We supply steering and throttle servos to a big maker of 1/5 scale cars and boats, and they want a high torque digital servo for next season: 70 kgf·cm (6.9 N·m) at 7.4 V for a few seconds, and 1.7 N·m for as long as it's asked. Unloaded it should turn 60° in 0.2 s or less. It needs at least 80° each way under control and no more than 1° of free play at the arm. The shortest arm they fit is 25 mm. A jammed wheel mustn't burn it out. It lives in dust and splashes, but nobody dives with it.

It has to drop into their present tray: an opening of 67 × 31 mm with a notch for the lead at the output end, and M4 screws on 75 × 17.4 mm. The output sits on the centreline, 19.75 mm in from the nearer pair of screws. There's 45 mm below the tray's top face and 26 mm above it, up to the end of the output. Their arms have the 15-tooth V spline, 7.6 mm across, with an M3 centre screw. Supply is 6 to 8.4 V, command is the usual pulse around 1500 µs, and the lead is 300 mm with the standard three-way plug at 2.54 mm pitch. Keep it under 230 g.

We'd make about 20,000 a year. It's a middle-priced product and they reopen the price every year, so no exotic parts, but returns would hurt us more than a few cents. We have machining, gear cutting, presswork, moulding and an electronics line in house. Outside we can get castings, forgings, sintered and rubber parts, extrusions, springs, fasteners, heat treatment, plating, motors and the usual catalogue parts.

---

**What the arm asks for**

The stall torque is 6.9 N·m. On a 25 mm arm that is also a side load of 6.9 / 0.025 = 276 N on the spline. The lasting load is 1.7 N·m. The tray fixes the output 17.75 mm from the middle of the body, and its opening limits the body to 67 × 31 mm. I take 65.8 × 30.

**One motor, and a narrow window for the ratio**

A brushed 370 can motor, 24.4 mm across and 30.8 mm long, stands upright in that width. It runs at 13,500 rpm at 7.4 V and gives (7.4 − 0.25 × 0.67) / 1,414 = 5.12 mN·m per ampere. With the current limited to 9 A, less 0.25 A idle, that is 44.8 mN·m.

If teeth and plain bores pass 68%, the torque needs a ratio of at least 6.9 / (0.0448 × 0.68) = 226. The speed target means 50 rpm, so the ratio may be 270 at most. I choose 233, which gives 7.1 N·m and 58 rpm.

A self-locking worm would hold without current, but it passes less than half the power. It would need a ratio of at least 308, and 60° would then take 0.23 s. Spur gears win, and motor current holds the position.

**Four meshes on two pins**

Three equal meshes would need about 6.15:1 each. At module 0.5 a 12-tooth pinion then meets a 74-tooth wheel, 37 mm across its pitch circle, in a 31 mm opening. Four meshes keep every wheel near 26 mm: 17:86 at module 0.3, then 12:51, 12:51 and 20:51 at module 0.5.

Laid out in a row, their centre distances add up to 64.7 mm before any wheel or motor has room. So the train folds back. The first and third gears turn independently on a middle pin, and the second gear turns on a far pin that stands 0.3 mm from the motor's axis. That pin cannot reach down past the motor. It stands on a tower over the motor pinion, and the second wheel is a bell that reaches over the tower. Overlapping wheels are 0.7 mm apart, of which end play takes 0.4 mm at most.

**Teeth that survive a stall**

The last mesh carries 6.9 / 0.01275 = 541 N. The third mesh is narrower and works harder. With 234 N on a 2.8 mm face and a 6 mm pinion, the flank stress is 190 × 2.5 × √(234 / (2.8 × 6) × 1.235) ≈ 1,970 MPa. Case-hardened 16MnCr5 bears about 2,400 MPa in a short stall; soft steel or brass would not. At the lasting load the stress halves. The first mesh sees under 18 N, so both its gears are brass.

Each steel pinion is hobbed alone and pressed into its wheel, because a hob cannot run out beside a larger wheel. The pinion's teeth, turned down at one end, enter a broached hole of the same form, so the teeth carry the torque whatever the grip.

The middle pin is loaded hard. About 290 N at its lower end, 9.2 mm from the last mesh, bends a 2.99 mm section to 290 × 9.2 / 2.6 ≈ 1,000 MPa. Both pins are therefore hardened bearing steel.

**Bearings round the output**

Two 8 × 16 × 4 mm ball bearings stand 12.1 mm apart. With the arm's pull and the mesh force (576 N along the flank) in the worst directions, the upper one takes 276 × 18.5 / 12.1 + 576 × 3.45 / 12.1 = 586 N, and the lower 558 N. Even a make with a static rating of 590 N has hardly any reserve.

Plain bushes would be cheaper. When the upper one carries 586 N, the lower carries 266 N. At a friction of 0.15 that would cost 0.15 × 852 N × 4 mm ≈ 0.5 N·m at stall, and I have 0.2 N·m to spare.

The lower bearing sits in a hub under the output gear and runs on a hollow post of the deck. The post sees 558 × 2 / 44 ≈ 25 MPa at its foot. Glass-filled nylon bears 110 MPa, enough even if the sharp corner doubles the stress.

**Knowing and ending the travel**

A 13 mm potentiometer with 220° of travel lies under the deck, and its shaft passes up through the post. A contactless sensor would not wear, but it needs a magnet and a second board in this spot. The gear's slot is 1.57 mm wide and grips the 1.6 mm blade, so the sensor adds no play.

The controller goes to 90° each way. Stops at 105° protect the sensor. A hardened pin in the output gear meets two lugs moulded in the cover with 6.9 / 0.0096 = 719 N. Each seat opens inward by 15°, so the pin bears toward the wall and not on the lug's thin tip.

**A case that cools the motor**

At 1.7 N·m the motor draws 0.25 + 1.7 / 0.81 = 2.35 A. Holding that turns 2.35² × 0.79 = 4.4 W into heat, and running adds more. A nylon case would keep the heat close to the motor. The middle case is therefore aluminium 6063-T6, with a cradle joined to both long walls and the motor bonded in with 0.2 mm of heat-conducting silicone.

Die casting is the other way to make it. With 1° of draft over 29.7 mm, the bond would open by another 0.5 mm at one end. The section is constant, so I extrude it, saw it, and mill just the ends and the lead's notch.

The deck and both covers carry bosses, lugs and seats at many heights. They are injection moulded in PA6-GF30 with 0.6° of draft on their outer walls, each in a two-plate mould. At 20,000 a year the moulds pay.

**Power, lead and a jammed wheel**

One board lies under the motor, whose tags are soldered straight into it. A shunt and comparator cut the bridge above 9 A. A resettable fuse in the motor's line holds 3 A and trips at 5 A, whatever the controller does.

The lead is bonded into a rubber grommet. The grommet's inner flange takes a pull, and two ribs of the bottom cover take a push. Three thin wires with a fold of slack run to the sensor. No wire crosses the moving joint.

**Dust and splashes**

Nitrile rings, squeezed from 0.8 to 0.62 mm, seal both ends of the aluminium case. Small rings lie under the long screws' heads, and the upper bearing is sealed. The seam under the gear cover is only greased.

**Putting it together**

The deck receives its bush, pins, sensor, seal and motor, and goes down into the case. The first gear, second gear, output gear and third gear follow from above. The third gear comes last because its wheel overlaps the output gear. The cover follows with two top screws, then board and grommet from below, and the bottom cover. Four 2.5 × 45 mm screws clamp all four layers. For service the inner rings slide off, so cover and output gear lift away, and the silicone shears when the motor is pushed out.

**Check against the brief**

- 6.9 N·m at 7.4 V: 7.1 N·m by calculation with a cool motor, if teeth and bores do pass 68%. With the winding 25 K warmer it is 6.8 N·m, a miss, so the motor needs less resistance. To be tested. At 6 V it falls to about 6 N·m.
- 1.7 N·m lasting: 2.35 A, where the motor bears 2.5 A, but not if teeth and bores pass only 63%. At 60 °C the fuse holds just about 2.1 A, so another must be chosen. Temperature to be tested.
- 60° in 0.2 s: 0.17 s at full speed and 7.4 V; run-up and gear drag are still to be added. At 6 V it takes about 0.21 s. If the limit holds there too, which I must ask, the motor must be faster.
- 80° each way: the stops leave room for it, at 105°. The controller's 90° needs pulses from 600 to 2,400 µs at 10 µs per degree, and its program is still to be written and tested. The usual 1,000 to 2,000 µs would give only 50°, so the scale must become 6 µs per degree.
- Free play of 1°: the teeth give 0.34°, and with bores and bearings I estimate 0.7°. To be tested.
- 25 mm arm: not met yet, and still to be tested. At 6.9 N·m, with the pull at mid-spline, the upper bearing is just inside its 590 N. At the 7.1 N·m that the current limit allows it carries about 603 N, and a ball joint above the arm adds more. Before release the upper bearing must be a stronger one, and both must bear 7.1 N·m with the pull at the ball joint's height, which I still need to know. The model doesn't have this change yet: it still has the two 8 × 16 × 4 mm bearings.
- Jammed wheel: current limit and fuse are specified; to be tested. Between 2.5 and 5 A only the unwritten program guards the motor, so it needs a thermal cut-out.
- Tray: the 65.8 × 30 mm body fits, with 39.9 of 45 mm below the tray's face and 22.7 of 26 mm above. The notch, whose size I don't have yet, must let the grommet pass, which is 7.2 mm wide and stands out 5.2 mm.
- Spline: 15 teeth, 7.6 mm across. The flutes have rounded roots of 0.5 mm, so the fit in their arms is to be tested.
- Supply: to be tested with the board.
- M3 screw, mounting pattern and lead: met, with 7 mm of M3 thread, 75 × 17.4 mm, the output 37.5 − 17.75 = 19.75 mm in, and 300 mm of lead with a 2.54 mm plug. The plug bears 3 A for good and a stall only for seconds.
- Dust and splashes: to be tested. The greased seam is the weak place, and I claim no water rating.
- 230 g: estimated at 200 g, to be weighed.
- Returns: life not shown. Brushes and potentiometer wear, and need an endurance run.
- Price: not costed; parts and moulds must be, before release.

The cover's stop lugs are the other weak spot. I estimate 100 MPa at their roots in a stall, against 110 MPa for the nylon, and that leaves out the blow when the pin arrives at speed. They need thicker roots or steel inserts, and a test early.

design.py (build123d, millimetres) builds the pieces and their assembly, and ends with product, the parts list, where each made piece names the folder of its shop programs. Its other words: bodies: what moves as one, the first standing still; joins: how the copies of a body hold; joints: a tree, each at 0 in the pose drawn; stops: copies that meet at the end of a range; couples: gears, screws, belts and cables; cables: drawn only; order: each copy with the way it comes from, and how far; show: about six seconds of the product at work; yearly: how many are made in a year; spec: the ratings, loads, sizes and flows of such a product; drives: what moves each axis; tools: tool points with their payload. Part 1 of 2:

FILE: design.py
"""Giant digital servo, 70 kgf cm: a can motor drives a splined output through four spur meshes."""

import math
from collections import namedtuple

from build123d import *


# Case. Heights (_Z) are above the floor, on which the heads of the long screws stand.
BODY_L, BODY_W, CORNER_R = 65.8, 30, 2
BASE_Z, CASE_Z, DECK_Z, COVER_Z = 0.3, 5, 34.7, 39.9
SHOULDER_Z, PLATEAU_Z = 54.2, 55.5
DRAFT = 0.6  # of the mouldings, degrees
WALL = 1.4  # of cover and deck
LEAD_IN = 0.3
RIM, REBATE, REBATE_R, SPIGOT_PLAY = 0.9, 0.8, 1.6, 0.12  # the case's ends take the spigots of deck and bottom cover
SEAL_CORD, SEAL_SQUEEZE = 0.8, 0.18  # the spigots bottom in the rebates at this squeeze
SEAL_GAP = SEAL_CORD - SEAL_SQUEEZE
# The seals keep dust and splashes out; the seam under the gear cover is only greased, so there is no water rating.
SCREW_SEAL_CORD, GLAND_D, GLAND_H = 0.6, 3.45, 0.8  # rings under the heads of the long screws
SCREW_X, SCREW_Y = 29.6, 11.7  # long screws
TOP_SCREW_X, TOP_SCREW_Y = 8.9, 12.3

# Gear train: 233 to 1, greased
Teeth = namedtuple("Teeth", "module count shift backlash angle", defaults=(0.025, 20))  # each tooth is thinned by its backlash
MOTOR_PINION, FIRST_WHEEL = Teeth(0.3, 17, 0.3, 0.05), Teeth(0.3, 86, -0.3, 0.05)
SMALL_PINION, LARGE_WHEEL = Teeth(0.5, 12, 0.4), Teeth(0.5, 51, -0.4)  # second and third mesh
THIRD_PINION, OUTPUT_WHEEL = Teeth(0.5, 20, 0.4), LARGE_WHEEL
MESHES = [(MOTOR_PINION, FIRST_WHEEL), (SMALL_PINION, LARGE_WHEEL), (SMALL_PINION, LARGE_WHEEL), (THIRD_PINION, OUTPUT_WHEEL)]
CENTRES = [pinion.module * (pinion.count + wheel.count) / 2 for pinion, wheel in MESHES]
MOTOR_X, FAR_X, OUTPUT_X = -CENTRES[0], -CENTRES[1], CENTRES[3]  # the middle pin stands at x = 0
RATIO = math.prod(wheel.count / pinion.count for pinion, wheel in MESHES)
EFFICIENCY = 0.68  # of teeth and plain bores together
WHEEL_ROOM_R = 13.45  # kept free round the middle pin
TOOTH_BREAK = 0.15
END_PLAY, GEAR_GAP = 0.1, 0.7  # at each thrust face, and between wheels that overlap; end play takes 0.4 of that gap at most
PIN_D, GEAR_PLAY, PIN_END_PLAY, PIN_CHAMFER = 2.99, 0.03, 0.3, 0.2  # the gears turn on fixed pins
GEAR_BORE = PIN_D + GEAR_PLAY
EASED_BORE = GEAR_BORE + 0.02  # inside the second pinion's spigot, where the steel bell's grip closes the bore
SMALL_SPIGOT_D, THIRD_SPIGOT_D, SPIGOT_PRESS, ROOT_PLAY = 6.5, 10.3, 0.05, 0.16  # pinion teeth turned down, in the wheels' broached holes
MOTOR_PINION_Z, MOTOR_PINION_H = 37, 3
FIRST_Z, FIRST_FACE, SECOND_FACE, OUTPUT_FACE, THIRD_FACE = 37.1, 1.5, 2, 5.5, 2.8  # the wheels, from the lowest up
SECOND_Z = FIRST_Z + FIRST_FACE + GEAR_GAP
OUTPUT_Z = SECOND_Z + SECOND_FACE + GEAR_GAP
THIRD_WHEEL_Z = OUTPUT_Z + OUTPUT_FACE + GEAR_GAP
GEARS_TOP_Z = THIRD_WHEEL_Z + THIRD_FACE
BELL_D, BELL_H, BELL_BORE, BELL_WEB = 15, THIRD_WHEEL_Z - GEAR_GAP - SECOND_Z, 12.4, 2.6
SECOND_PINION_Z = SECOND_Z + BELL_H - BELL_WEB
FIRST_PINION_H, SECOND_PINION_H, THIRD_PINION_H = OUTPUT_Z - END_PLAY - FIRST_Z, GEARS_TOP_Z - SECOND_PINION_Z, GEARS_TOP_Z - OUTPUT_Z
# The pins are pressed into the deck's bush and tower, and are a snug fit in the cover's bushes
Bush = namedtuple("Bush", "bore d h flange_d")
PIN_BUSH, DECK_BUSH = Bush(3, 6, 3.2, 7), Bush(2.97, 5, 2.8, 5.8)  # knurled on the shank
BUSH_FLANGE_H, BUSH_PRESS, TOWER_PRESS = 0.3, 0.06, 0.03
LOWER_BUSH_Z, UPPER_BUSH_Z = FIRST_Z - END_PLAY, GEARS_TOP_Z + END_PLAY  # their thrust faces
BUSH_SEAT_Z = UPPER_BUSH_Z + PIN_BUSH.h + END_PLAY
MIDDLE_PIN_Z, FAR_PIN_Z, PINS_TOP_Z = LOWER_BUSH_Z - DECK_BUSH.h, 41.7, BUSH_SEAT_Z - PIN_END_PLAY
MIDDLE_PIN_L, FAR_PIN_L = PINS_TOP_Z - MIDDLE_PIN_Z, PINS_TOP_Z - FAR_PIN_Z

# Output: the 15-tooth V spline of giant servo arms, with an M3 centre thread
SPLINE_TEETH, SPLINE_D, SPLINE_ROOT_D, SPLINE_TOP_Z, SPLINE_CHAMFER = 15, 7.6, 6.7, 62.6, 0.4
FLUTE_ANGLE, FIRST_FLUTE, FLUTE_END_Z, RUN_OUT_ANGLE, JOURNAL_TOP_Z = 110, 90, 57.6, 30, 57  # straight flanks; the flutes run out into the journal
FLUTE_ROOT_R = 0.5  # the roots are rounded by a ball mill, for want of a serration hob
ARM_THREAD, ARM_PITCH, ARM_SINK_D = 3, 0.5, 3.8
ARM_THREAD_DEPTH, ARM_HOLE_DEPTH = 7, 9
HUB_Z, HUB_D, COLLAR_D, COLLAR_R = SECOND_Z, 19, 8.8, 0.5  # the hub under the wheel takes the lower bearing
BEARING_BORE, BEARING_D, BEARING_H, RACE_D, RING_D = 8, 16, 4, 10.4, 13.5  # two ball bearings 618/8
UPPER_BEARING_Z, RING_RELIEF, COVER_RELIEF_D, OUTPUT_END_PLAY = UPPER_BUSH_Z + BUSH_FLANGE_H, 0.3, 11.6, 0.2
COLLAR_Z = UPPER_BEARING_Z - OUTPUT_END_PLAY
POCKET_D, SEAT_D = BEARING_D - 0.01, BEARING_D - 0.04  # the outer rings are pressed into gear (N7) and cover
POST_D, JOURNAL_D = BEARING_BORE - 0.02, BEARING_BORE - 0.01  # the inner rings slide on, so that cover and gear lift off
SOCKET_L, SOCKET_DEPTH, SOCKET_GRIP = 5.6, 2.8, 0.03  # the socket is narrower than the sensor's blade by its grip
STOP_R, STOP_BORE, STOP_PRESS, STOP_SHANK_L, STOP_HOLE_DEPTH = 9.6, 3, 0.01, 3.4, 3.6  # the stop pin is pressed in down to its head
STOP_D, STOP_Z, STOP_HEAD_D, STOP_HEAD_H = STOP_BORE + STOP_PRESS, OUTPUT_Z + OUTPUT_FACE, 4.4, 3.5
TRAVEL = 105  # degrees each way to the stops, which guard the sensor; the controller goes to 90

# Gear cover
EARS_L, EAR_H, EAR_R = 81.6, 4, 2.2
MOUNT_X, MOUNT_Y, MOUNT_D, MOUNT_SLOT = 75, 17.4, 5.4, 2.5  # giant servo mounting pattern
GUSSET_W, GUSSET_H, GUSSET_TOE_X = 1.5, 3.4, 38.9
PLATEAU_R, PLATEAU_END_X, PLATEAU_BEVEL, PLATEAU_CORNER_R, PLATEAU_DRAFT = 14.1, -31.7, 2.2, 1, 8
SHOULDER_EDGE_R, PLATEAU_EDGE_R = 0.25, 0.35
BOSSES, BOSS_EDGE_R, SHAFT_HOLE_D = [(18, 56.2), (13.4, 57)], 0.2, 8.5  # diameter and top of each step
GROOVE_X, GROOVE_W, RECESS_DEPTH, TONGUE_X, TONGUE_R, TONGUE_ROOT_R = -3.7, 1.5, 0.4, -1.5, 4.1, 0.9
DIMPLE_D, DIMPLE_DEPTH, PIP_D, PIP_Z = 3, 0.3, 0.7, 55.4
LABEL_X, LABEL_L, LABEL_W, LABEL_R, LABEL_T, LABEL_PLAY = -15.2, 16, 23.2, 1.2, 0.2, 0.2
NOTCH_D, TOP_SEAT_D, TOP_SEAT_Z = 4.2, 3.4, 53.9
CEILING_Z, VAULT_Z, VAULT_R, VAULT_END_X = 52.6, 53.5, 12.6, -26
COLUMN_R, TOP_HOLE_D, BLOCK_R, LONG_PILOT_D = 1.65, 2.1, 2.5, 2.2
BEARING_BOSS_R, BUSH_BOSS_R, RIB_W = 9.4, 4.4, 1.4
LUG_Z, LUG_W, LUG_FROM_R, LUG_TO_R, LUG_SEAT, LUG_SEAT_PLAY = STOP_Z + 0.4, 6, 8.4, 16, 1.5, 0.03  # end stops, with a round seat for the pin
LUG_LEAN, LUG_PAD, LUG_ROOT_R = 15, 2, 0.5  # the seat opens inward by its lean, and the pad reaches ahead of the lug

# Gear deck
PLATE_Z, FLOOR_Z, WHEEL_FLOOR_Z, SPIGOT_WALL = 35, 37, 36.5, 1.15
# The lips round the output are a pilot, tight between the cover's walls and screw columns; the far lip has play lengthwise
LIP_H, LIP_W, LIP_PRESS, LIP_END_PLAY, LIP_HEADROOM = 1.5, 1.1, 0.01, 0.3, 0.25
LONG_HOLE_D, TOP_PILOT_D = 2.8, 1.45
PIN_BOSS_R = 4
TOWER_R, TOWER_BORE, TOWER_ROOF_Z, TOWER_NECK_R, TOWER_TOP_R = 5.2, 6.5, 40.4, 4.4, 3.2
MOTOR_HOLE_D = 3.3
POST_FOOT_R, POST_FOOT_Z, BUTTRESS_W = 5.5, HUB_Z - 0.4, 2.2
WELL_WALL, WELL_Z, SENSOR_PLAY, SENSOR_NIP = 1.3, 31, 0.1, 0.15  # the sensor stands out of its bosses by the nip
SENSOR_SCREW_Y, SENSOR_BOSS_R, SENSOR_PILOT_D, SENSOR_PILOT_DEPTH = 8.7, 2.2, 1.7, 6.8

# Middle case
CASE_H, CASE_EDGE = DECK_Z - CASE_Z, 0.15
CASE_WALL, CRADLE_D, CRADLE_WALL, CRADLE_BACK, CRADLE_MOUTH = 1.8, 24.8, 1.6, 7.5, 84
CHANNEL_D, CHANNEL_WALL, CHANNEL_MOUTH, DIE_R = 3, 1.3, 1.8, 0.4

# Bottom cover
RELIEF, RELIEF_R, RELIEF_Z, BASE_EDGE_R = 6, 2.5, 1.6, 0.6
RELIEF_REACH = RELIEF - (BODY_L / 2 - SCREW_X)
BASE_FLOOR_Z, STEP_Z = 1.6, 3
BACKSTOP_T, BACKSTOP_Y, BACKSTOP_W, BACKSTOP_Z, BACKSTOP_PLAY = 1.6, 5.9, 4.6, 9, 0.1  # two ribs take a push on the grommet

# Grommet, lead and plug
LEAD_Z, CORE_D = 6.9, 1.5
FLANGE_W, FLANGE_H, FLANGE_T = 7.2, 3.8, 1
NOSE_L, NOSE_ROOT, NOSE_TIP, GROMMET_R = 4.2, (6.9, 3.6, 0.5), (6, 3, 1.1), 0.5  # width, height and corner radius
NOTCH_W, NOTCH_H, NECK_SQUEEZE = 6.2, 3.5, 0.3  # the notch squeezes the neck onto the lead, and the lower seal runs under it
INNER_FLANGE_W, INNER_FLANGE_H, INNER_FLANGE_T = 11, 5, 3  # takes a pull on the lead
FOOT_T, TAB_SQUEEZE = 2.4, 0.15  # the flange's foot stands on the bottom cover, and its slot grips the board's tab
INNER_FLANGE_X = BODY_L / 2 - CASE_WALL - INNER_FLANGE_T
PLUG_L, PLUG_W, PLUG_T, PLUG_KEY, PLUG_PITCH, PLUG_MOUTH, PLUG_FUNNEL = 14.3, 7.9, 2.6, 0.5, 2.54, 1, 0.35  # JR servo plug
GRIP_L, GRIP_W, GRIP_T, CONTACT_W = 5.2, 8.4, 2.9, 1.8
PLUG_AT, PLUG_TURN = (76.4, 7.2, 50.7), (-41, 12, 7)
# The middle core from the grommet, five times through the tie, to the plug
HANK = [(44.5, -1, 8), (51.5, -2.5, 9), (60, -7, 8), (68.5, -11, 14), (72, -10, 21.5), (73, -5.5, 28), (74.5, -5.5, 37.5), (76.5, -9, 46),
        (74.5, -5, 50), (72, -0.5, 45), (73, -3, 36.5), (72, -3.5, 27), (71.5, -7, 17.5), (72.5, -10.5, 8.5), (71.5, -7, 3), (70.5, -2.5, 7.5),
        (72, -1, 17), (72.5, -1.5, 27), (75, -2, 36), (78.5, -5, 45.5), (78, -1, 50), (75.5, 3.5, 45), (73.5, 1, 35.5), (70.5, -1, 26.5),
        (68, -5.5, 16), (68, -9.5, 7), (69, -6, 1.5), (68.5, -1, 6), (70, 0.5, 16), (70, 1, 26), (71.5, 3, 35), (74, 4.5, 43)]
LEAD_TWIST = [(0, 0.7, -0.7), (0, 0.8, -0.6), (0.6, 0.7, -0.3), (0.8, 0.3, -0.5)]  # from the brown to the orange core, up to the hank
HANK_ACROSS = (0.95, 0.3, -0.1)
TIE_AT, TIE_TURN, TIE_R, TIE_D, TIE_TURNS = (71.2, -2.5, 24.4), (-4, 20, 0), 4.4, 1.6, 3
TIE_TAIL = [(68, -4, 31.5), (68, -7.5, 28.5), (72, -9.5, 31), (76, -7.5, 33)]

# Motor: 370 can with a nylon end cap
MOTOR_D, MOTOR_L, MOTOR_CAP_L, MOTOR_EDGE_R, MOTOR_BOSS_D, MOTOR_BOSS_H = 24.4, 30.8, 2, 0.9, 6.4, 1.7
MOTOR_SHAFT_D, MOTOR_SHAFT_L, MOTOR_KNURL_D = 2, 5, 2.04
MOTOR_SCREW_Y, MOTOR_THREAD, MOTOR_THREAD_L = 8.5, 3, 3.5
TAG_Y, TAG_W, TAG_T, TAG_L = 9, 2, 0.4, 2
MOTOR_RPM, VOLTS, IDLE_AMPS, MOTOR_OHMS = 13500, 7.4, 0.25, 0.67
SHUNT_OHMS, LIMIT_AMPS, FUSE_AMPS = 0.01, 9, 3  # the bridge is cut off above the limit; the resettable fuse holds its current for good
FEED_OHMS = 0.04 + 0.02 + 0.02 + 0.03 + SHUNT_OHMS  # plug, lead, bridge, fuse and shunt

# Position sensor: 13 mm servo potentiometer
SENSOR_D, SENSOR_H, SENSOR_BUSH_D, SENSOR_BUSH_H, SENSOR_SHAFT_D = 13, 6, 6, 2.5, 4
SENSOR_TAB_W, SENSOR_TAB_L, SENSOR_TAB_H = 2, 1.2, 3
BLADE_T, BLADE_Z, BLADE_TOP_Z = 1.6, 43.2, 46
SOCKET_W = BLADE_T - SOCKET_GRIP
SENSOR_LUG_X, SENSOR_LUG_PITCH, SENSOR_LUG_W, SENSOR_LUG_T, SENSOR_LUG_L = 4, 2.5, 1.2, 0.4, 2.5
SENSOR_BACK_Z = PLATE_Z - SENSOR_H

# Control board: it lies against the motor's end cap and in the grommet's foot, 0.6 or more clear of the bottom cover
BOARD_FROM_X, BOARD_TO_X, BOARD_W, BOARD_T, BOARD_R, BOARD_TAB_X, BOARD_TAB_W = -22.5, 24.8, 24.4, 1, 1, 30.1, 5
BOARD_Z = PLATE_Z - MOTOR_L - BOARD_T
BOARD_BOSS_D, TAG_SLOT_L, TAG_SLOT_W = 6.8, 3, 1
MOTOR_PADS = [(MOTOR_X, j * TAG_Y) for j in (1, -1)]
LEAD_PADS, LEAD_HOLE_D = [(23.1, k * PLUG_PITCH) for k in (-1, 0, 1)], 1.2
SENSOR_PADS, SENSOR_HOLE_D, SENSOR_WIRE_D = [(23.1, 8.1 + k * SENSOR_LUG_PITCH) for k in (-1, 0, 1)], 0.8, 0.9
SENSOR_FOLD, SENSOR_RIBBON = [((13, 8, 11), (-1, -0.3, 0)), ((6, 5, 15.5), (0, -0.3, 1)), ((13, 2, 20), (1, -0.3, 0))], (0, 1.5, -0.3)

# Screws: thread, length, head diameter, head height
Screw = namedtuple("Screw", "d length head_d head_h")
LONG_SCREW, TOP_SCREW = Screw(2.5, 45, 4.2, RELIEF_Z), Screw(1.7, 18, 3, 1.2)
MOTOR_SCREW, SENSOR_SCREW = Screw(MOTOR_THREAD, 5, 5.7, 1.65), Screw(2, 6, 6, 1.5)
MOTOR_KEY = 2  # hexagon socket, ISO 7380

UP = (Align.CENTER, Align.CENTER, Align.MIN)
DOWN = (Align.CENTER, Align.CENTER, Align.MAX)
FROM_LEFT, FROM_BELOW = (Align.MIN, Align.CENTER), (Align.CENTER, Align.MIN)
CORNERS = [(i * SCREW_X, j * SCREW_Y) for i in (1, -1) for j in (-1, 1)]
TOP_SCREWS = [(TOP_SCREW_X, j * TOP_SCREW_Y) for j in (-1, 1)]
MOTOR_SCREWS = [(MOTOR_X, j * MOTOR_SCREW_Y) for j in (-1, 1)]
SENSOR_SCREWS = [(OUTPUT_X, j * SENSOR_SCREW_Y) for j in (-1, 1)]


def levels(origin_z):
    """Sketch planes by their height in the product, for a piece whose origin lies at origin_z."""
    return lambda z: Plane.XY.offset(z - origin_z)


def tip_d(teeth):
    return teeth.module * (teeth.count + 2 + 2 * teeth.shift)


def root_d(teeth):
    return teeth.module * (teeth.count - 2.5 + 2 * teeth.shift)


def polar(radius, angle):
    return radius * math.cos(angle), radius * math.sin(angle)


def half_tooth(teeth, radius):
    """Half the angle that an involute tooth spans at a radius."""
    pressure, pitch_r = math.radians(teeth.angle), teeth.module * teeth.count / 2
    thickness = teeth.module * (math.pi / 2 + 2 * teeth.shift * math.tan(pressure)) - teeth.backlash
    local = math.acos(min(1, pitch_r * math.cos(pressure) / radius))
    return thickness / (2 * pitch_r) + math.tan(pressure) - pressure - math.tan(local) + local


def toothed(teeth, outside_d=None, inside_d=None):
    """Outline of involute teeth with round roots, one tooth on +X."""
    tip, root = (outside_d or tip_d(teeth)) / 2, (inside_d or root_d(teeth)) / 2
    foot, pitch = root + 0.2 * teeth.module, 2 * math.pi / teeth.count
    flank = [(r, half_tooth(teeth, r)) for r in (foot, (foot + tip) / 2, tip)]
    rising, falling = [polar(r, -half) for r, half in flank], [polar(r, half) for r, half in reversed(flank)]
    with BuildLine(mode=Mode.PRIVATE) as tooth:
        ThreePointArc(*rising)
        ThreePointArc(rising[-1], (tip, 0), falling[0])
        ThreePointArc(*falling)
        ThreePointArc(falling[-1], polar(root, pitch / 2), polar(foot, pitch - flank[0][1]))
    return Face(Wire([edge.rotate(Axis.Z, 360 * k / teeth.count) for k in range(teeth.count) for edge in tooth.edges()]))


def half_section(corners):
    """A turned piece's half section in XZ, from (diameter, height) corners."""
    with BuildSketch(Plane.XZ, mode=Mode.PRIVATE) as section:
        with BuildLine():
            Polyline(*[(d / 2, z) for d, z in corners], close=True)
        make_face()
    return section.sketch


def sharp(sketch):
    """The vertices of a sketch in work at which its outline has a corner."""
    corners = []
    for vertex in sketch.vertices():
        ways = [edge.tangent_at(end) for edge in sketch.edges() for end in (0, 1) if (edge.position_at(end) - Vector(vertex)).length < 1e-5]
        if abs(ways[0].dot(ways[1])) < 0.999:
            corners.append(vertex)
    return corners


def corner_blocks(reach, radius):
    """The four corners of the case, from reach inside the long screws outward."""
    with BuildSketch(mode=Mode.PRIVATE) as blocks:
        with GridLocations(2 * (SCREW_X - reach) + BODY_W, 2 * (SCREW_Y - reach) + BODY_W, 2, 2):
            RectangleRounded(BODY_W, BODY_W, radius)
    return blocks.sketch


def side_tongues(radius):
    """Two tongues that reach from outside the long walls round the top screws."""
    with BuildSketch(mode=Mode.PRIVATE) as tongues:
        with Locations(*[(x, y + math.copysign(BODY_W / 2, y)) for x, y in TOP_SCREWS]):
            SlotCenterToCenter(BODY_W, 2 * radius, rotation=90)
    return tongues.sketch


def inset(by, radius):
    """The outline of the case, set in on all sides."""
    with BuildSketch(mode=Mode.PRIVATE) as outline:
        RectangleRounded(BODY_L - 2 * by, BODY_W - 2 * by, radius)
    return outline.sketch


def plateau(radius, end_x):
    """Round about the output and square at the motor end."""
    with BuildSketch(mode=Mode.PRIVATE) as outline:
        with Locations((end_x, 0)):
            Rectangle(OUTPUT_X - end_x, 2 * radius, align=FROM_LEFT)
        with Locations((OUTPUT_X, 0)):
            Circle(radius)
        fillet(outline.vertices().group_by(Axis.X)[0], PLATEAU_CORNER_R)
    return outline.sketch


def tongued(grow, root_r):
    """The motor end of the plateau with its round tongue, grown by so much."""
    with BuildSketch(mode=Mode.PRIVATE) as outline:
        with Locations((GROOVE_X + grow - BODY_W, 0)):
            Rectangle(BODY_W, BODY_W, align=FROM_LEFT)
        with Locations((TONGUE_X - BODY_W / 4, 0)):
            SlotCenterToCenter(BODY_W / 2, 2 * (TONGUE_R + grow))
        fillet([v for v in sharp(outline) if abs(v.Y) < BODY_W / 4], root_r)
    return outline.sketch


def stop_blocks(ahead=0):
    """What lies beyond each end of the stop pin's way, and so far ahead of it."""
    with BuildSketch(mode=Mode.PRIVATE) as blocks:
        with Locations(Location((OUTPUT_X, 0), TRAVEL)), Locations((LUG_FROM_R, STOP_HEAD_D / 2 - LUG_SEAT - ahead)):
            Rectangle(LUG_TO_R - LUG_FROM_R, LUG_W + ahead, align=(Align.MIN, Align.MIN))
        add(inset(WALL / 2, CORNER_R), mode=Mode.INTERSECT)
        mirror(about=Plane.XZ)
    return blocks.sketch


def stop_seats():
    """The pin's room in the lugs, in the cover's place. It opens inward, so that the pin bears toward the wall and not on the lug's thin tip."""
    with BuildPart(mode=Mode.PRIVATE) as seats:
        with BuildSketch(levels(COVER_Z)(LUG_Z)):
            with Locations(Location((OUTPUT_X, 0), TRAVEL)), Locations(Location((STOP_R, -LUG_SEAT_PLAY), -LUG_LEAN)), Locations((-STOP_HEAD_D / 2, 0)):
                SlotCenterToCenter(STOP_HEAD_D, STOP_HEAD_D + 2 * LUG_SEAT_PLAY)
        extrude(amount=UPPER_BEARING_Z - LUG_Z, taper=DRAFT)
        fillet(seats.faces().sort_by(Axis.Z)[-1].edges(), LUG_ROOT_R)
        mirror(about=Plane.XZ)
    return seats.part


def make_gear_cover():
    at = levels(COVER_Z)
    with BuildPart() as cover:
        # Body and slotted ears
        extrude(inset(0, CORNER_R), SHOULDER_Z - COVER_Z, taper=DRAFT)
        fillet(cover.faces().sort_by(Axis.Z)[-1].edges(), SHOULDER_EDGE_R)
        with BuildSketch():
            RectangleRounded(EARS_L, BODY_W, EAR_R)
            with GridLocations(MOUNT_X, MOUNT_Y, 2, 2):
                Circle(MOUNT_D / 2, mode=Mode.SUBTRACT)
            with GridLocations(MOUNT_X + MOUNT_D, MOUNT_Y, 2, 2):
                Rectangle(MOUNT_D, MOUNT_SLOT, mode=Mode.SUBTRACT)
        extrude(amount=EAR_H, taper=DRAFT)
        # Gussets: one ridge through the body, which stands out at both ends
        with BuildSketch(Plane.XY.offset(EAR_H)):
            Rectangle(2 * GUSSET_TOE_X, GUSSET_W)
        with BuildSketch(Plane.XY.offset(EAR_H + GUSSET_H)):
            Rectangle(BODY_L - 0.2, GUSSET_W - 0.15)
        loft()
        # Plateau, bevelled at the motor end, and the stepped boss round the shaft
        with BuildSketch(at(SHOULDER_Z)):
            add(plateau(PLATEAU_R, PLATEAU_END_X))
        extrude(amount=PLATEAU_Z - SHOULDER_Z, taper=PLATEAU_DRAFT)
        fillet(cover.faces().sort_by(Axis.Z)[-1].edges(), PLATEAU_EDGE_R)
        with BuildSketch(Plane.XZ), Locations((PLATEAU_END_X, SHOULDER_Z - COVER_Z)):
            Polygon((0, 0), (2 * PLATEAU_BEVEL, 2 * (PLATEAU_Z - SHOULDER_Z)), (0, 2 * (PLATEAU_Z - SHOULDER_Z)), align=None)
        extrude(amount=BODY_W / 2, both=True, mode=Mode.SUBTRACT)
        for diameter, top in BOSSES:
            with BuildSketch(at(PLATEAU_Z)), Locations((OUTPUT_X, 0)):
                Circle(diameter / 2)
            extrude(amount=top - PLATEAU_Z, taper=2)
            fillet(cover.faces().sort_by(Axis.Z)[-1].edges(), BOSS_EDGE_R)
        # Groove, label recess, and dimple with its pip
        with BuildSketch(at(PLATEAU_Z)):
            add(tongued(GROOVE_W, TONGUE_ROOT_R / 2))
            add(tongued(0, TONGUE_ROOT_R), mode=Mode.SUBTRACT)
            with Locations((LABEL_X, 0)):
                RectangleRounded(LABEL_L, LABEL_W, LABEL_R)
        extrude(amount=-RECESS_DEPTH, mode=Mode.SUBTRACT)
        dimple_r = (DIMPLE_D**2 / 4 + DIMPLE_DEPTH**2) / (2 * DIMPLE_DEPTH)
        with Locations((0, 0, PLATEAU_Z - COVER_Z - DIMPLE_DEPTH + dimple_r)):
            Sphere(dimple_r, rotation=(90, 0, 0), mode=Mode.SUBTRACT)
        with BuildSketch(at(PIP_Z)):
            Circle(PIP_D / 2)
        extrude(amount=-DIMPLE_DEPTH, taper=-20)
        # Notches and seats of the top screws
        with BuildSketch(at(SHOULDER_Z)):
            add(side_tongues(NOTCH_D / 2))
        extrude(amount=PLATEAU_Z - SHOULDER_Z, mode=Mode.SUBTRACT)
        with BuildSketch(at(SHOULDER_Z)), Locations(*TOP_SCREWS):
            Circle(TOP_SEAT_D / 2)
        extrude(amount=TOP_SEAT_Z - SHOULDER_Z, mode=Mode.SUBTRACT)
        # Gear room between screw columns, with a rebate for the deck's lips and a vault under the plateau
        with BuildSketch() as room:
            add(inset(WALL, CORNER_R - WALL))
            add(side_tongues(COLUMN_R), mode=Mode.SUBTRACT)
        extrude(amount=LIP_H + LIP_HEADROOM, taper=DRAFT, mode=Mode.SUBTRACT)
        with BuildSketch():
            add(room.sketch)
            add(corner_blocks(BLOCK_R, BLOCK_R), mode=Mode.SUBTRACT)
        extrude(amount=CEILING_Z - COVER_Z, taper=DRAFT, mode=Mode.SUBTRACT)
        with BuildSketch(at(CEILING_Z)):
            add(plateau(VAULT_R, VAULT_END_X))
            add(side_tongues(NOTCH_D / 2 + 1), mode=Mode.SUBTRACT)
            Rectangle(2 * OUTPUT_X, RIB_W, mode=Mode.SUBTRACT)
            Rectangle(BODY_L / 2, RIB_W, align=(Align.MAX, Align.CENTER), mode=Mode.SUBTRACT)
        extrude(amount=VAULT_Z - CEILING_Z, mode=Mode.SUBTRACT)
        # Bosses of bearing and bushes
        with BuildSketch(at(VAULT_Z)), Locations((OUTPUT_X, 0)):
            Circle(BEARING_BOSS_R)
        extrude(amount=UPPER_BEARING_Z - VAULT_Z)
        with BuildSketch(at(VAULT_Z)), Locations((0, 0), (FAR_X, 0)):
            Circle(BUSH_BOSS_R)
        extrude(amount=UPPER_BUSH_Z + BUSH_FLANGE_H - VAULT_Z)
        # Two lugs end the travel; each fills the wedge between third wheel, wall and screw column, on a pad from the bearing's boss to the wall
        with BuildSketch(at(LUG_Z)):
            add(stop_blocks())
            Circle(WHEEL_ROOM_R, mode=Mode.SUBTRACT)
        extrude(amount=VAULT_Z - LUG_Z, taper=-DRAFT)
        with BuildSketch(at(UPPER_BEARING_Z)):
            add(stop_blocks(LUG_PAD))
        extrude(amount=VAULT_Z - UPPER_BEARING_Z)
        add(stop_seats(), mode=Mode.SUBTRACT)
        # Bearing seat, shaft hole, bush seats and screw holes
        ledge, top = BEARING_H, BOSSES[-1][1] - UPPER_BEARING_Z
        seat = half_section([(0, 0), (SEAT_D + 2 * LEAD_IN, 0), (SEAT_D, LEAD_IN), (SEAT_D, ledge), (COVER_RELIEF_D, ledge),
                             (COVER_RELIEF_D, ledge + RING_RELIEF), (SHAFT_HOLE_D, ledge + RING_RELIEF), (SHAFT_HOLE_D, top), (0, top)])
        with Locations((OUTPUT_X, 0, UPPER_BEARING_Z - COVER_Z)):
            add(revolve(seat, Axis.Z, mode=Mode.PRIVATE), mode=Mode.SUBTRACT)
        with BuildSketch(at(UPPER_BUSH_Z)), Locations((0, 0), (FAR_X, 0)):
            Circle((PIN_BUSH.d - BUSH_PRESS) / 2)
        extrude(amount=BUSH_SEAT_Z - UPPER_BUSH_Z, mode=Mode.SUBTRACT)
        with BuildSketch(at(COVER_Z + LIP_H)), Locations(*CORNERS):
            Circle(LONG_PILOT_D / 2)
        extrude(amount=CEILING_Z - COVER_Z - LIP_H, taper=DRAFT, mode=Mode.SUBTRACT)
        with BuildSketch(), Locations(*TOP_SCREWS):
            Circle(TOP_HOLE_D / 2)
        extrude(amount=TOP_SEAT_Z - COVER_Z, taper=DRAFT, mode=Mode.SUBTRACT)
    return cover.part


def make_gear_deck():
    band_z, spigot_z = DECK_Z + SEAL_GAP, DECK_Z - REBATE
    at = levels(band_z)
    with BuildPart() as deck:
        # Band, and the spigot that enters the case
        extrude(inset(0, CORNER_R), COVER_Z - band_z, taper=DRAFT)
        extrude(inset(RIM + SPIGOT_PLAY, REBATE_R), spigot_z - band_z)
        chamfer(deck.faces().sort_by(Axis.Z)[0].edges(), LEAD_IN)
        # Lips and corner blocks that locate the cover; round the output they run from one screw column to the other
        with BuildSketch(mode=Mode.PRIVATE) as lips:
            add(inset(0, CORNER_R))
            add(inset(WALL + LIP_W, CORNER_R), mode=Mode.SUBTRACT)
            with Locations(*TOP_SCREWS):
                Circle(COLUMN_R + LIP_W)
            with Locations((WALL + LIP_W - BODY_L / 2, 0)):
                Rectangle(TOP_SCREW_X + BODY_L / 2 - WALL - LIP_W, 2 * BODY_W, align=FROM_LEFT, mode=Mode.SUBTRACT)
            add(corner_blocks(BLOCK_R, BLOCK_R))
        with BuildPart(mode=Mode.PRIVATE) as pilot:
            with BuildSketch(at(COVER_Z)):
                with Locations((LIP_END_PLAY / 2, 0)):
                    RectangleRounded(BODY_L - 2 * (WALL - LIP_PRESS) - LIP_END_PLAY, BODY_W - 2 * (WALL - LIP_PRESS), CORNER_R - WALL + LIP_PRESS)
                add(side_tongues(COLUMN_R - LIP_PRESS), mode=Mode.SUBTRACT)
            extrude(amount=LIP_H - LEAD_IN, taper=DRAFT)
            extrude(pilot.faces().sort_by(Axis.Z)[-1], LEAD_IN, taper=30)
            with BuildSketch(at(COVER_Z)):
                add(lips.sketch)
            extrude(amount=LIP_H, mode=Mode.INTERSECT)
        add(pilot.part)
        # Hollows above and below the plate
        with BuildSketch(at(COVER_Z)):
            add(inset(WALL, CORNER_R - WALL))
            add(lips.sketch, mode=Mode.SUBTRACT)
            add(side_tongues(COLUMN_R), mode=Mode.SUBTRACT)
        extrude(amount=FLOOR_Z - COVER_Z, taper=DRAFT, mode=Mode.SUBTRACT)
        with BuildSketch(at(spigot_z)):
            add(inset(RIM + SPIGOT_PLAY + SPIGOT_WALL, 1))
            add(corner_blocks(BLOCK_R, BLOCK_R), mode=Mode.SUBTRACT)
            add(side_tongues(COLUMN_R), mode=Mode.SUBTRACT)
        extrude(amount=PLATE_Z - spigot_z, mode=Mode.SUBTRACT)
        # Tower over the motor pinion, which carries the far pin
        with BuildSketch(at(FLOOR_Z)), Locations((MOTOR_X, 0)):
            Circle(TOWER_R)
        extrude(amount=FAR_PIN_Z - FLOOR_Z, taper=2)
        with Locations((FAR_X, 0, FAR_PIN_Z - band_z)):
            Cone(TOWER_NECK_R, TOWER_TOP_R, SECOND_PINION_Z - END_PLAY - FAR_PIN_Z, align=UP)
        # Foot of the lower bearing's post, with ribs to the top screws' bosses and a buttress to each long wall
        with BuildSketch(at(FLOOR_Z)), Locations((OUTPUT_X, 0)):
            Circle(POST_FOOT_R)
        extrude(amount=POST_FOOT_Z - FLOOR_Z, taper=2)
        with BuildSketch(at(POST_FOOT_Z)), Locations((OUTPUT_X, 0)):
            Circle(RACE_D / 2 - 0.1)
        extrude(amount=HUB_Z - POST_FOOT_Z)
        with BuildSketch(at(FLOOR_Z)):
            for x, y in TOP_SCREWS:
                SlotCenterPoint(((x + OUTPUT_X) / 2, y / 2), (x, y), RIB_W)
        extrude(amount=POST_FOOT_Z - FLOOR_Z, taper=DRAFT)
        with BuildSketch(at(FLOOR_Z)), Locations((OUTPUT_X, 0)):
            Rectangle(BUTTRESS_W, BODY_W - WALL)
        extrude(amount=POST_FOOT_Z - FLOOR_Z, taper=DRAFT)
        # Recess for the first wheel, which opens the tower toward it
        with BuildSketch(at(WHEEL_FLOOR_Z)):
            Circle(WHEEL_ROOM_R - 0.1)
        extrude(amount=THIRD_WHEEL_Z - WHEEL_FLOOR_Z, taper=-DRAFT, mode=Mode.SUBTRACT)
        with Locations((OUTPUT_X, 0, HUB_Z - band_z)):
            post = Cylinder(POST_D / 2, BEARING_H - END_PLAY, align=UP)
        chamfer(deck.faces().filter_by(Plane.XY).sort_by_distance(post.faces().sort_by(Axis.Z)[-1].center())[0].edges(), LEAD_IN)
        # Boss of the middle bush, cut back round the motor
        with BuildSketch(at(MIDDLE_PIN_Z)):
            Circle(PIN_BOSS_R)
            with Locations((MOTOR_X, 0)):
                Circle(CRADLE_D / 2, mode=Mode.SUBTRACT)
        extrude(amount=LOWER_BUSH_Z - BUSH_FLANGE_H - MIDDLE_PIN_Z)
        # Well and screw bosses of the sensor, with a notch for its tab
        with BuildSketch(at(PLATE_Z)), Locations((OUTPUT_X, 0)):
            Circle(SENSOR_D / 2 + SENSOR_PLAY + WELL_WALL)
        extrude(amount=WELL_Z - PLATE_Z, taper=1)
        with BuildSketch(at(PLATE_Z)), Locations(*SENSOR_SCREWS):
            Circle(SENSOR_BOSS_R)
        extrude(amount=SENSOR_NIP - SENSOR_H, taper=1)
        with BuildSketch(at(PLATE_Z)), Locations((OUTPUT_X, 0)):
            Circle(SENSOR_D / 2 + SENSOR_PLAY)
            Rectangle(SENSOR_D / 2 + 2 * WELL_WALL, SENSOR_TAB_W + SENSOR_PLAY, align=FROM_LEFT)
        extrude(amount=-SENSOR_H, taper=-DRAFT, mode=Mode.SUBTRACT)
        # Holes
        for places, diameter, low, high in [
            ([(MOTOR_X, 0)], TOWER_BORE, PLATE_Z, FLOOR_Z),
            ([(FAR_X, 0)], PIN_D - TOWER_PRESS, FAR_PIN_Z, SECOND_PINION_Z),
            ([(0, 0)], DECK_BUSH.d - BUSH_PRESS, MIDDLE_PIN_Z, LOWER_BUSH_Z),
            (MOTOR_SCREWS, MOTOR_HOLE_D, PLATE_Z, FLOOR_Z),
            (SENSOR_SCREWS, SENSOR_PILOT_D, SENSOR_BACK_Z, SENSOR_BACK_Z + SENSOR_PILOT_DEPTH),
            (CORNERS, LONG_HOLE_D, spigot_z, COVER_Z + LIP_H),
            (TOP_SCREWS, TOP_PILOT_D, PLATE_Z, COVER_Z),
        ]:
            with BuildSketch(at(low)), Locations(*places):
                Circle(diameter / 2)
            extrude(amount=high - low, mode=Mode.SUBTRACT)
        for x, diameter, low, high in [
            (MOTOR_X, TOWER_BORE, FLOOR_Z, TOWER_ROOF_Z),
            (OUTPUT_X, SENSOR_BUSH_D + 2 * SENSOR_PLAY, PLATE_Z, PLATE_Z + SENSOR_BUSH_H + LEAD_IN),
            (OUTPUT_X, SENSOR_SHAFT_D + 6 * SENSOR_PLAY, PLATE_Z, HUB_Z + BEARING_H),
        ]:
            with BuildSketch(at(low)), Locations((x, 0)):
                Circle(diameter / 2)
            extrude(amount=high - low, taper=DRAFT, mode=Mode.SUBTRACT)
    return deck.part


def case_section():
    """The extruded profile: a tube with a cradle for the motor and four open screw channels."""
    with BuildSketch(mode=Mode.PRIVATE) as cradle:
        with Locations((MOTOR_X, 0)):
            Circle(CRADLE_D / 2 + CRADLE_WALL)
            Rectangle(CRADLE_BACK, BODY_W, align=(Align.MAX, Align.CENTER))
            Circle(CRADLE_D / 2, mode=Mode.SUBTRACT)
            Polygon((0, 0), *[polar(BODY_W, math.radians(180 + k * CRADLE_MOUTH / 2)) for k in (-1, 1)], align=None, mode=Mode.SUBTRACT)
    with BuildSketch(mode=Mode.PRIVATE) as hollows:
        add(inset(CASE_WALL, CHANNEL_D / 2))
        add(cradle.sketch, mode=Mode.SUBTRACT)
        with Locations(*CORNERS):
            Circle(CHANNEL_D / 2 + CHANNEL_WALL, mode=Mode.SUBTRACT)
            Circle(CHANNEL_D / 2)
        with Locations(*[Location((x, y), math.degrees(math.atan2(-y / SCREW_Y, -x / SCREW_X))) for x, y in CORNERS]):
            Rectangle(CHANNEL_D, CHANNEL_MOUTH, align=FROM_LEFT)
    with BuildSketch(mode=Mode.PRIVATE) as section:
        add(inset(0, CORNER_R))
        add(hollows.sketch, mode=Mode.SUBTRACT)
        fillet(sharp(section), DIE_R)
    return section.sketch


def make_middle_case():
    with BuildPart() as case:
        extrude(case_section(), CASE_H)
        for end in (0, -1):
            chamfer(case.faces().sort_by(Axis.Z)[end].outer_wire().edges(), CASE_EDGE)
        # A rebate at each end
        with BuildSketch(Plane.XY, Plane.XY.offset(CASE_H - REBATE)):
            add(inset(RIM, REBATE_R))
        extrude(amount=REBATE, mode=Mode.SUBTRACT)
        # Notch for the grommet
        with Locations((BODY_L / 2, 0, 0)):
            Box(2 * CASE_WALL + 1, NOTCH_W, NOTCH_H, align=UP, mode=Mode.SUBTRACT)
    return case.part


def make_bottom_cover():
    band_z, spigot_z = CASE_Z - SEAL_GAP, CASE_Z + REBATE
    at = levels(band_z)
    with BuildPart() as base:
        # Band with relieved corners, and the spigot that enters the case
        extrude(inset(0, CORNER_R), BASE_Z - band_z, taper=DRAFT)
        with BuildSketch(at(RELIEF_Z)):
            add(corner_blocks(RELIEF_REACH, RELIEF_R))
        extrude(amount=-RELIEF_Z, mode=Mode.SUBTRACT)
        fillet(base.faces().sort_by(Axis.Z)[0].edges(), BASE_EDGE_R)
        extrude(inset(RIM + SPIGOT_PLAY, REBATE_R), spigot_z - band_z)
        chamfer(base.faces().sort_by(Axis.Z)[-1].edges(), LEAD_IN)
        # Tray with screw bosses, and steps over the relieved corners
        with BuildSketch(at(spigot_z)):
            add(inset(RIM + SPIGOT_PLAY + SPIGOT_WALL, 1))
            add(corner_blocks(BLOCK_R, BLOCK_R), mode=Mode.SUBTRACT)
        extrude(amount=STEP_Z - spigot_z, taper=DRAFT, mode=Mode.SUBTRACT)
        with BuildSketch(at(STEP_Z)):
            add(inset(RIM + SPIGOT_PLAY + SPIGOT_WALL + 0.1, 1))
            add(corner_blocks(RELIEF_REACH + WALL, RELIEF_R + WALL), mode=Mode.SUBTRACT)
        extrude(amount=BASE_FLOOR_Z - STEP_Z, mode=Mode.SUBTRACT)
        # Seat of the grommet and the ribs behind it, screw holes and their glands
        with BuildSketch(at(CASE_Z)), Locations((BODY_L / 2, 0)):
            Rectangle(2 * (CASE_WALL + INNER_FLANGE_T), INNER_FLANGE_W + 2 * LEAD_IN)
        extrude(amount=REBATE, mode=Mode.SUBTRACT)
        with BuildSketch(at(BASE_FLOOR_Z)), Locations(*[(INNER_FLANGE_X - BACKSTOP_PLAY - BACKSTOP_T / 2, j * BACKSTOP_Y) for j in (-1, 1)]):
            Rectangle(BACKSTOP_T, BACKSTOP_W)
        extrude(amount=BACKSTOP_Z - BASE_FLOOR_Z, taper=DRAFT)
        chamfer(base.edges().group_by(Axis.Z)[-1], LEAD_IN)
        with BuildSketch(at(spigot_z)), Locations(*CORNERS):
            Circle(LONG_HOLE_D / 2)
        extrude(amount=-spigot_z, mode=Mode.SUBTRACT)
        with BuildSketch(at(RELIEF_Z)), Locations(*CORNERS):
            Circle(GLAND_D / 2)
        extrude(amount=GLAND_H, mode=Mode.SUBTRACT)
    return base.part


def broached_hole(teeth, spigot_d):
    """The hole in a wheel that grips a pinion's turned-down teeth."""
    return toothed(teeth, spigot_d - SPIGOT_PRESS, root_d(teeth) + ROOT_PLAY)


def rim(teeth, face):
    """Corners of a gear blank's rim, with both edges broken."""
    tip = tip_d(teeth)
    return [(tip - 2 * TOOTH_BREAK, 0), (tip, TOOTH_BREAK), (tip, face - TOOTH_BREAK), (tip - 2 * TOOTH_BREAK, face)]


def gear(teeth, blank, hole=None):
    """A turned blank with its teeth cut, and its hole broached."""
    height = max(z for _, z in blank)
    with BuildPart() as part:
        revolve(half_section(blank), Axis.Z)
        extrude(toothed(teeth, tip_d(teeth) + TOOTH_BREAK / 2), height, dir=(0, 0, 1), mode=Mode.INTERSECT)
        if hole:
            extrude(hole, height, dir=(0, 0, 1), mode=Mode.SUBTRACT)
    return part.part


def pinion_blank(teeth, height, spigot_d, spigot_h):
    """A pinion with its spigot downward."""
    tip = tip_d(teeth)
    return [(GEAR_BORE, 0), (spigot_d - 2 * LEAD_IN, 0), (spigot_d, LEAD_IN), (spigot_d, spigot_h), (tip, spigot_h),
            (tip, height - TOOTH_BREAK), (tip - 2 * TOOTH_BREAK, height), (GEAR_BORE, height)]


def make_motor_pinion():
    return gear(MOTOR_PINION, [(MOTOR_SHAFT_D, 0), *rim(MOTOR_PINION, MOTOR_PINION_H), (MOTOR_SHAFT_D, MOTOR_PINION_H)])


def make_first_wheel():
    return gear(FIRST_WHEEL, [(0, 0), *rim(FIRST_WHEEL, FIRST_FACE), (0, FIRST_FACE)], broached_hole(SMALL_PINION, SMALL_SPIGOT_D))


def make_first_pinion():
    return gear(SMALL_PINION, pinion_blank(SMALL_PINION, FIRST_PINION_H, SMALL_SPIGOT_D, FIRST_FACE))


def make_second_wheel():
    blank = [(0, BELL_H - BELL_WEB), (BELL_BORE, BELL_H - BELL_WEB), (BELL_BORE, 0), *rim(LARGE_WHEEL, SECOND_FACE),
             (BELL_D, SECOND_FACE), (BELL_D, BELL_H - LEAD_IN), (BELL_D - 2 * LEAD_IN, BELL_H), (0, BELL_H)]
    return gear(LARGE_WHEEL, blank, broached_hole(SMALL_PINION, SMALL_SPIGOT_D))


def make_second_pinion():
    outside = pinion_blank(SMALL_PINION, SECOND_PINION_H, SMALL_SPIGOT_D, BELL_WEB)[1:]
    return gear(SMALL_PINION, [(EASED_BORE, 0), *outside, (GEAR_BORE, BELL_WEB), (EASED_BORE, BELL_WEB)])


def make_third_wheel():
    return gear(LARGE_WHEEL, [(0, 0), *rim(LARGE_WHEEL, THIRD_FACE), (0, THIRD_FACE)], broached_hole(THIRD_PINION, THIRD_SPIGOT_D))


def make_third_pinion():
    return gear(THIRD_PINION, pinion_blank(THIRD_PINION, THIRD_PINION_H, THIRD_SPIGOT_D, THIRD_FACE))


def flute():
    """One V flute of the spline, toward +X, with its origin at the height where it starts to run out."""
    half, side = math.radians(FLUTE_ANGLE / 2), SPLINE_D / 4
    point = SPLINE_ROOT_D / 2 + FLUTE_ROOT_R * (1 - 1 / math.sin(half))
    with BuildPart(mode=Mode.PRIVATE) as groove:
        with BuildSketch() as section:
            with Locations((point, 0)):
                Polygon((0, 0), polar(side, -half), polar(side, half), align=None)
            fillet(section.vertices().sort_by(Axis.X)[0], FLUTE_ROOT_R)
        extrude(amount=SPLINE_TOP_Z - FLUTE_END_Z)
        extrude(section.sketch, side, dir=(math.tan(math.radians(RUN_OUT_ANGLE)), 0, -1))
    return groove.part

def make_output_gear():
    at = levels(HUB_Z)
    wheel, face, collar, journal, top = (z - HUB_Z for z in (OUTPUT_Z, STOP_Z, COLLAR_Z, JOURNAL_TOP_Z, SPLINE_TOP_Z))
    step, relief = (JOURNAL_D - SPLINE_D) / 2, BEARING_H + RING_RELIEF
    with BuildPart() as output:
        # Hub with the lower bearing's pocket, wheel, collar, journal and spline blank
        revolve(half_section([(0, relief), (RING_D, relief), (RING_D, BEARING_H), (POCKET_D, BEARING_H), (POCKET_D, LEAD_IN), (POCKET_D + 2 * LEAD_IN, 0),
                              (HUB_D - 2 * LEAD_IN, 0), (HUB_D, LEAD_IN), (HUB_D, wheel), *[(d, wheel + z) for d, z in rim(OUTPUT_WHEEL, OUTPUT_FACE)],
                              (COLLAR_D, face), (COLLAR_D, collar), (JOURNAL_D, collar), (JOURNAL_D, journal - step), (SPLINE_D, journal),
                              (SPLINE_D, top - SPLINE_CHAMFER), (SPLINE_D - 2 * SPLINE_CHAMFER, top), (0, top)]), Axis.Z)
        circles = output.edges().filter_by(GeomType.CIRCLE)
        fillet([circles.filter_by_position(Axis.Z, z - 0.01, z + 0.01).sort_by(SortBy.RADIUS)[0] for z in (wheel, face)], COLLAR_R)
        # Gear teeth
        with BuildSketch(at(OUTPUT_Z)):
            Circle(tip_d(OUTPUT_WHEEL))
            add(toothed(OUTPUT_WHEEL, tip_d(OUTPUT_WHEEL) + TOOTH_BREAK / 2), mode=Mode.SUBTRACT)
        extrude(amount=OUTPUT_FACE, mode=Mode.SUBTRACT)
        # V flutes of the spline
        with Locations(at(FLUTE_END_Z)), PolarLocations(0, SPLINE_TEETH, FIRST_FLUTE):
            add(flute(), mode=Mode.SUBTRACT)
        # Centre thread for the arm's screw
        with Locations(at(SPLINE_TOP_Z)):
            CounterSinkHole(ARM_THREAD / 2, ARM_SINK_D / 2, ARM_THREAD_DEPTH, 90)
            Hole((ARM_THREAD - ARM_PITCH) / 2, ARM_HOLE_DEPTH)
        # Sensor socket with its lead-in, and stop pin hole
        with BuildSketch(Plane.XY.offset(relief)):
            SlotOverall(SOCKET_L, SOCKET_W)
        extrude(amount=SOCKET_DEPTH, mode=Mode.SUBTRACT)
        with BuildSketch(Plane.XY.offset(relief)):
            SlotOverall(SOCKET_L + 2 * LEAD_IN, SOCKET_W + 2 * LEAD_IN)
        extrude(amount=LEAD_IN, taper=45, mode=Mode.SUBTRACT)
        with Locations((STOP_R, 0, face)):
            CounterSinkHole(STOP_BORE / 2, STOP_BORE / 2 + PIN_CHAMFER, STOP_HOLE_DEPTH, 90)
    return output.part


def pin(diameter, length):
    with BuildPart() as part:
        Cylinder(diameter / 2, length, align=UP)
        chamfer(part.edges().filter_by(GeomType.CIRCLE), PIN_CHAMFER)
    return part.part


def make_middle_pin():
    return pin(PIN_D, MIDDLE_PIN_L)


def make_far_pin():
    return pin(PIN_D, FAR_PIN_L)


def make_stop_pin():
    """Its origin lies under the head."""
    with BuildPart() as part:
        Cylinder(STOP_HEAD_D / 2, STOP_HEAD_H, align=UP)
        Cylinder(STOP_D / 2, STOP_SHANK_L, align=DOWN)
        for end in (0, -1):
            chamfer(part.faces().sort_by(Axis.Z)[end].edges(), PIN_CHAMFER)
    return part.part


def bush(size):
    with BuildPart() as part:
        Cylinder(size.flange_d / 2, BUSH_FLANGE_H, align=UP)
        Cylinder(size.d / 2, size.h, align=UP)
        chamfer(part.faces().sort_by(Axis.Z)[-1].edges(), LEAD_IN)
        with Locations(Plane.XY.reverse()):
            CounterSinkHole(size.bore / 2, size.bore / 2 + PIN_CHAMFER, counter_sink_angle=90)
    return part.part


def make_pin_bush():
    return bush(PIN_BUSH)


def make_deck_bush():
    return bush(DECK_BUSH)


def grommet_openings():
    """The hole of the lead and the slot of the board's tab, at the grommet's inner face."""
    with BuildSketch(Plane.YZ.offset(INNER_FLANGE_X - BODY_L / 2), mode=Mode.PRIVATE) as openings:
        SlotCenterToCenter(2 * CORE_D, CORE_D)
        with Locations((0, BOARD_Z + BOARD_T / 2 - LEAD_Z)):
            Rectangle(BOARD_TAB_W - TAB_SQUEEZE, BOARD_T - TAB_SQUEEZE)
    return openings.sketch


def make_grommet():
    """Along X from the outer face of the case, centred on the lead."""
    with BuildPart() as grommet:
        with BuildSketch(Plane.YZ):
            RectangleRounded(FLANGE_W, FLANGE_H, GROMMET_R)
        extrude(amount=FLANGE_T)
        for x, size in ((FLANGE_T, NOSE_ROOT), (FLANGE_T + NOSE_L, NOSE_TIP)):
            with BuildSketch(Plane.YZ.offset(x)):
                RectangleRounded(*size)
        loft()
        # Neck, inner flange and foot
        with BuildSketch(Plane.YZ), Locations((0, CASE_Z - LEAD_Z)):
            Rectangle(NOTCH_W + NECK_SQUEEZE, NOTCH_H + NECK_SQUEEZE, align=FROM_BELOW)
        extrude(amount=-CASE_WALL)
        with BuildSketch(Plane.YZ.offset(-CASE_WALL)), Locations((0, CASE_Z - LEAD_Z)):
            RectangleRounded(INNER_FLANGE_W, INNER_FLANGE_H, GROMMET_R, align=FROM_BELOW)
        extrude(amount=-INNER_FLANGE_T)
        with BuildSketch(Plane.YZ.offset(INNER_FLANGE_X - BODY_L / 2)), Locations((0, BASE_FLOOR_Z - LEAD_Z)):
            RectangleRounded(INNER_FLANGE_W, LEAD_Z - BASE_FLOOR_Z, GROMMET_R, align=FROM_BELOW)
        extrude(amount=FOOT_T)
        extrude(grommet_openings(), INNER_FLANGE_T + CASE_WALL + FLANGE_T + NOSE_L, mode=Mode.SUBTRACT)
    return grommet.part


def make_label():
    with BuildPart() as label:
        with BuildSketch():
            RectangleRounded(LABEL_L - 2 * LABEL_PLAY, LABEL_W - 2 * LABEL_PLAY, LABEL_R - LABEL_PLAY)
        extrude(amount=LABEL_T)
    return label.part


def board_outline():
    with BuildSketch(mode=Mode.PRIVATE) as outline:
        with Locations((BOARD_FROM_X, 0)):
            Rectangle(BOARD_TO_X - BOARD_FROM_X, BOARD_W, align=FROM_LEFT)
            Rectangle(BOARD_TAB_X - BOARD_FROM_X, BOARD_TAB_W, align=FROM_LEFT)
        fillet(outline.vertices(), BOARD_R)
        with Locations((MOTOR_X, 0)):
            Circle(BOARD_BOSS_D / 2, mode=Mode.SUBTRACT)
    return outline.sketch


def make_control_board():
    with BuildPart() as board:
        extrude(board_outline(), BOARD_T)
        with BuildSketch(), Locations(*MOTOR_PADS):
            SlotOverall(TAG_SLOT_L, TAG_SLOT_W)
        extrude(amount=BOARD_T, mode=Mode.SUBTRACT)
        for places, diameter in (LEAD_PADS, LEAD_HOLE_D), (SENSOR_PADS, SENSOR_HOLE_D):
            with Locations(*places):
                Hole(diameter / 2)
    return board.part


def make_motor():
    with BuildPart() as motor:
        Cylinder(MOTOR_D / 2, MOTOR_L - MOTOR_CAP_L, align=DOWN)
        fillet(motor.faces().sort_by(Axis.Z)[-1].edges(), MOTOR_EDGE_R)
        Cylinder(MOTOR_D / 2 - 0.5, MOTOR_L, align=DOWN)  # end cap
        with Locations((0, 0, -MOTOR_L / 2)):
            Cylinder(MOTOR_BOSS_D / 2, MOTOR_L + 2 * MOTOR_BOSS_H)  # bearing bosses
            Cylinder(MOTOR_SHAFT_D / 2 + 0.02, MOTOR_L + 2 * MOTOR_BOSS_H, mode=Mode.SUBTRACT)
        with Locations((0, -TAG_Y, -MOTOR_L), (0, TAG_Y, -MOTOR_L)):
            Box(TAG_W, TAG_T, TAG_L, align=DOWN)
        with Locations((0, -MOTOR_SCREW_Y), (0, MOTOR_SCREW_Y)):
            Hole(MOTOR_THREAD / 2, MOTOR_THREAD_L)
    return motor.part


def make_motor_shaft():
    with BuildPart() as shaft:
        with Locations((0, 0, MOTOR_SHAFT_L)):
            Cylinder(MOTOR_SHAFT_D / 2, MOTOR_SHAFT_L + MOTOR_L + MOTOR_BOSS_H, align=DOWN)
            Cylinder(MOTOR_KNURL_D / 2, MOTOR_PINION_H, align=DOWN)
        chamfer(shaft.faces().sort_by(Axis.Z)[-1].edges(), PIN_CHAMFER)
    return shaft.part


def make_sensor():
    with BuildPart() as sensor:
        Cylinder(SENSOR_D / 2, SENSOR_H, align=DOWN)
        Cylinder(SENSOR_BUSH_D / 2, SENSOR_BUSH_H, align=UP)
        with Locations((SENSOR_D / 2, 0, 0)):
            Box(2 * SENSOR_TAB_L, SENSOR_TAB_W, SENSOR_TAB_H, align=DOWN)
        with Locations((SENSOR_LUG_X, 0, -SENSOR_H)), GridLocations(0, SENSOR_LUG_PITCH, 1, 3):
            Box(SENSOR_LUG_T, SENSOR_LUG_W, SENSOR_LUG_L, align=DOWN)
        Cylinder(SENSOR_SHAFT_D / 2 + 0.02, 2 * SENSOR_BUSH_H, mode=Mode.SUBTRACT)
    return sensor.part


def make_sensor_shaft():
    with BuildPart() as shaft:
        with Locations((0, 0, BLADE_TOP_Z - PLATE_Z)):
            Cylinder(SENSOR_SHAFT_D / 2, BLADE_TOP_Z - PLATE_Z + SENSOR_BUSH_H - END_PLAY, align=DOWN)
        with Locations((0, 0, BLADE_Z - PLATE_Z)), GridLocations(0, SENSOR_SHAFT_D + BLADE_T, 1, 2):
            Box(SENSOR_SHAFT_D, SENSOR_SHAFT_D, BLADE_TOP_Z - BLADE_Z, align=UP, mode=Mode.SUBTRACT)
        chamfer(shaft.faces().sort_by(Axis.Z)[-1].edges().filter_by(GeomType.LINE), PIN_CHAMFER)
    return shaft.part


def inner_ring():
    with BuildPart() as ring:
        Cylinder(RACE_D / 2, BEARING_H, align=UP)
        Hole(BEARING_BORE / 2)
    return ring.part


def outer_ring():
    """With its balls and their cage."""
    bore, low, high = RACE_D + 0.1, TOOTH_BREAK, BEARING_H - TOOTH_BREAK
    with BuildPart() as ring:
        revolve(half_section([(bore, low), (RING_D, low), (RING_D, 0), (BEARING_D, 0), (BEARING_D, BEARING_H),
                              (RING_D, BEARING_H), (RING_D, high), (bore, high)]), Axis.Z)
    return ring.part


def make_lower_inner_ring():
    return inner_ring()


def make_lower_outer_ring():
    return outer_ring()


def make_upper_inner_ring():
    return inner_ring()


def make_upper_outer_ring():
    return outer_ring()


def make_case_seal():
    """A round cord, stretched round a spigot."""
    with BuildPart() as seal:
        path = inset(RIM + SPIGOT_PLAY - SEAL_CORD / 2, REBATE_R + SEAL_CORD / 2).wire()
        with BuildSketch(Plane(path @ 0, z_dir=path % 0)):
            Circle(SEAL_CORD / 2)
        sweep(path=path)
    return seal.part


def make_screw_seal():
    with BuildPart() as seal:
        Torus((LONG_SCREW.d + SCREW_SEAL_CORD) / 2, SCREW_SEAL_CORD / 2)
    return seal.part


def screw(size, crown_d=None):
    """A pan head with cross recess; with crown_d, a smaller head on a washer flange."""
    crown_d = crown_d or size.head_d
    with BuildPart() as part:
        Cylinder(crown_d / 2, size.head_h, align=UP)
        fillet(part.faces().sort_by(Axis.Z)[-1].edges(), 0.65 * size.head_h)
        Cylinder(size.head_d / 2, 0.3 * size.head_h, align=UP)
        Cylinder(size.d / 2, size.length, align=DOWN)
        chamfer(part.faces().sort_by(Axis.Z)[0].edges(), 0.12 * size.d)
        with BuildSketch(Plane.XZ, Plane.YZ), Locations((0, size.head_h)):
            Trapezoid(0.62 * crown_d, 0.7 * size.head_h, 55, rotation=180, align=FROM_BELOW)
        extrude(amount=0.08 * crown_d, both=True, mode=Mode.SUBTRACT)
    return part.part


def make_long_screw():
    return screw(LONG_SCREW)


def make_top_screw():
    return screw(TOP_SCREW)


def make_motor_screw():
    size = MOTOR_SCREW
    with BuildPart() as part:
        Cylinder(size.head_d / 2, size.head_h, align=UP)
        fillet(part.faces().sort_by(Axis.Z)[-1].edges(), 0.85 * size.head_h)
        Cylinder(size.d / 2, size.length, align=DOWN)
        chamfer(part.faces().sort_by(Axis.Z)[0].edges(), 0.12 * size.d)
        with BuildSketch(Plane.XY.offset(size.head_h)):
            RegularPolygon(MOTOR_KEY / 2, 6, major_radius=False)
        extrude(amount=-0.65 * size.head_h, mode=Mode.SUBTRACT)
    return part.part


def make_sensor_screw():
    return screw(SENSOR_SCREW, 1.75 * SENSOR_SCREW.d)
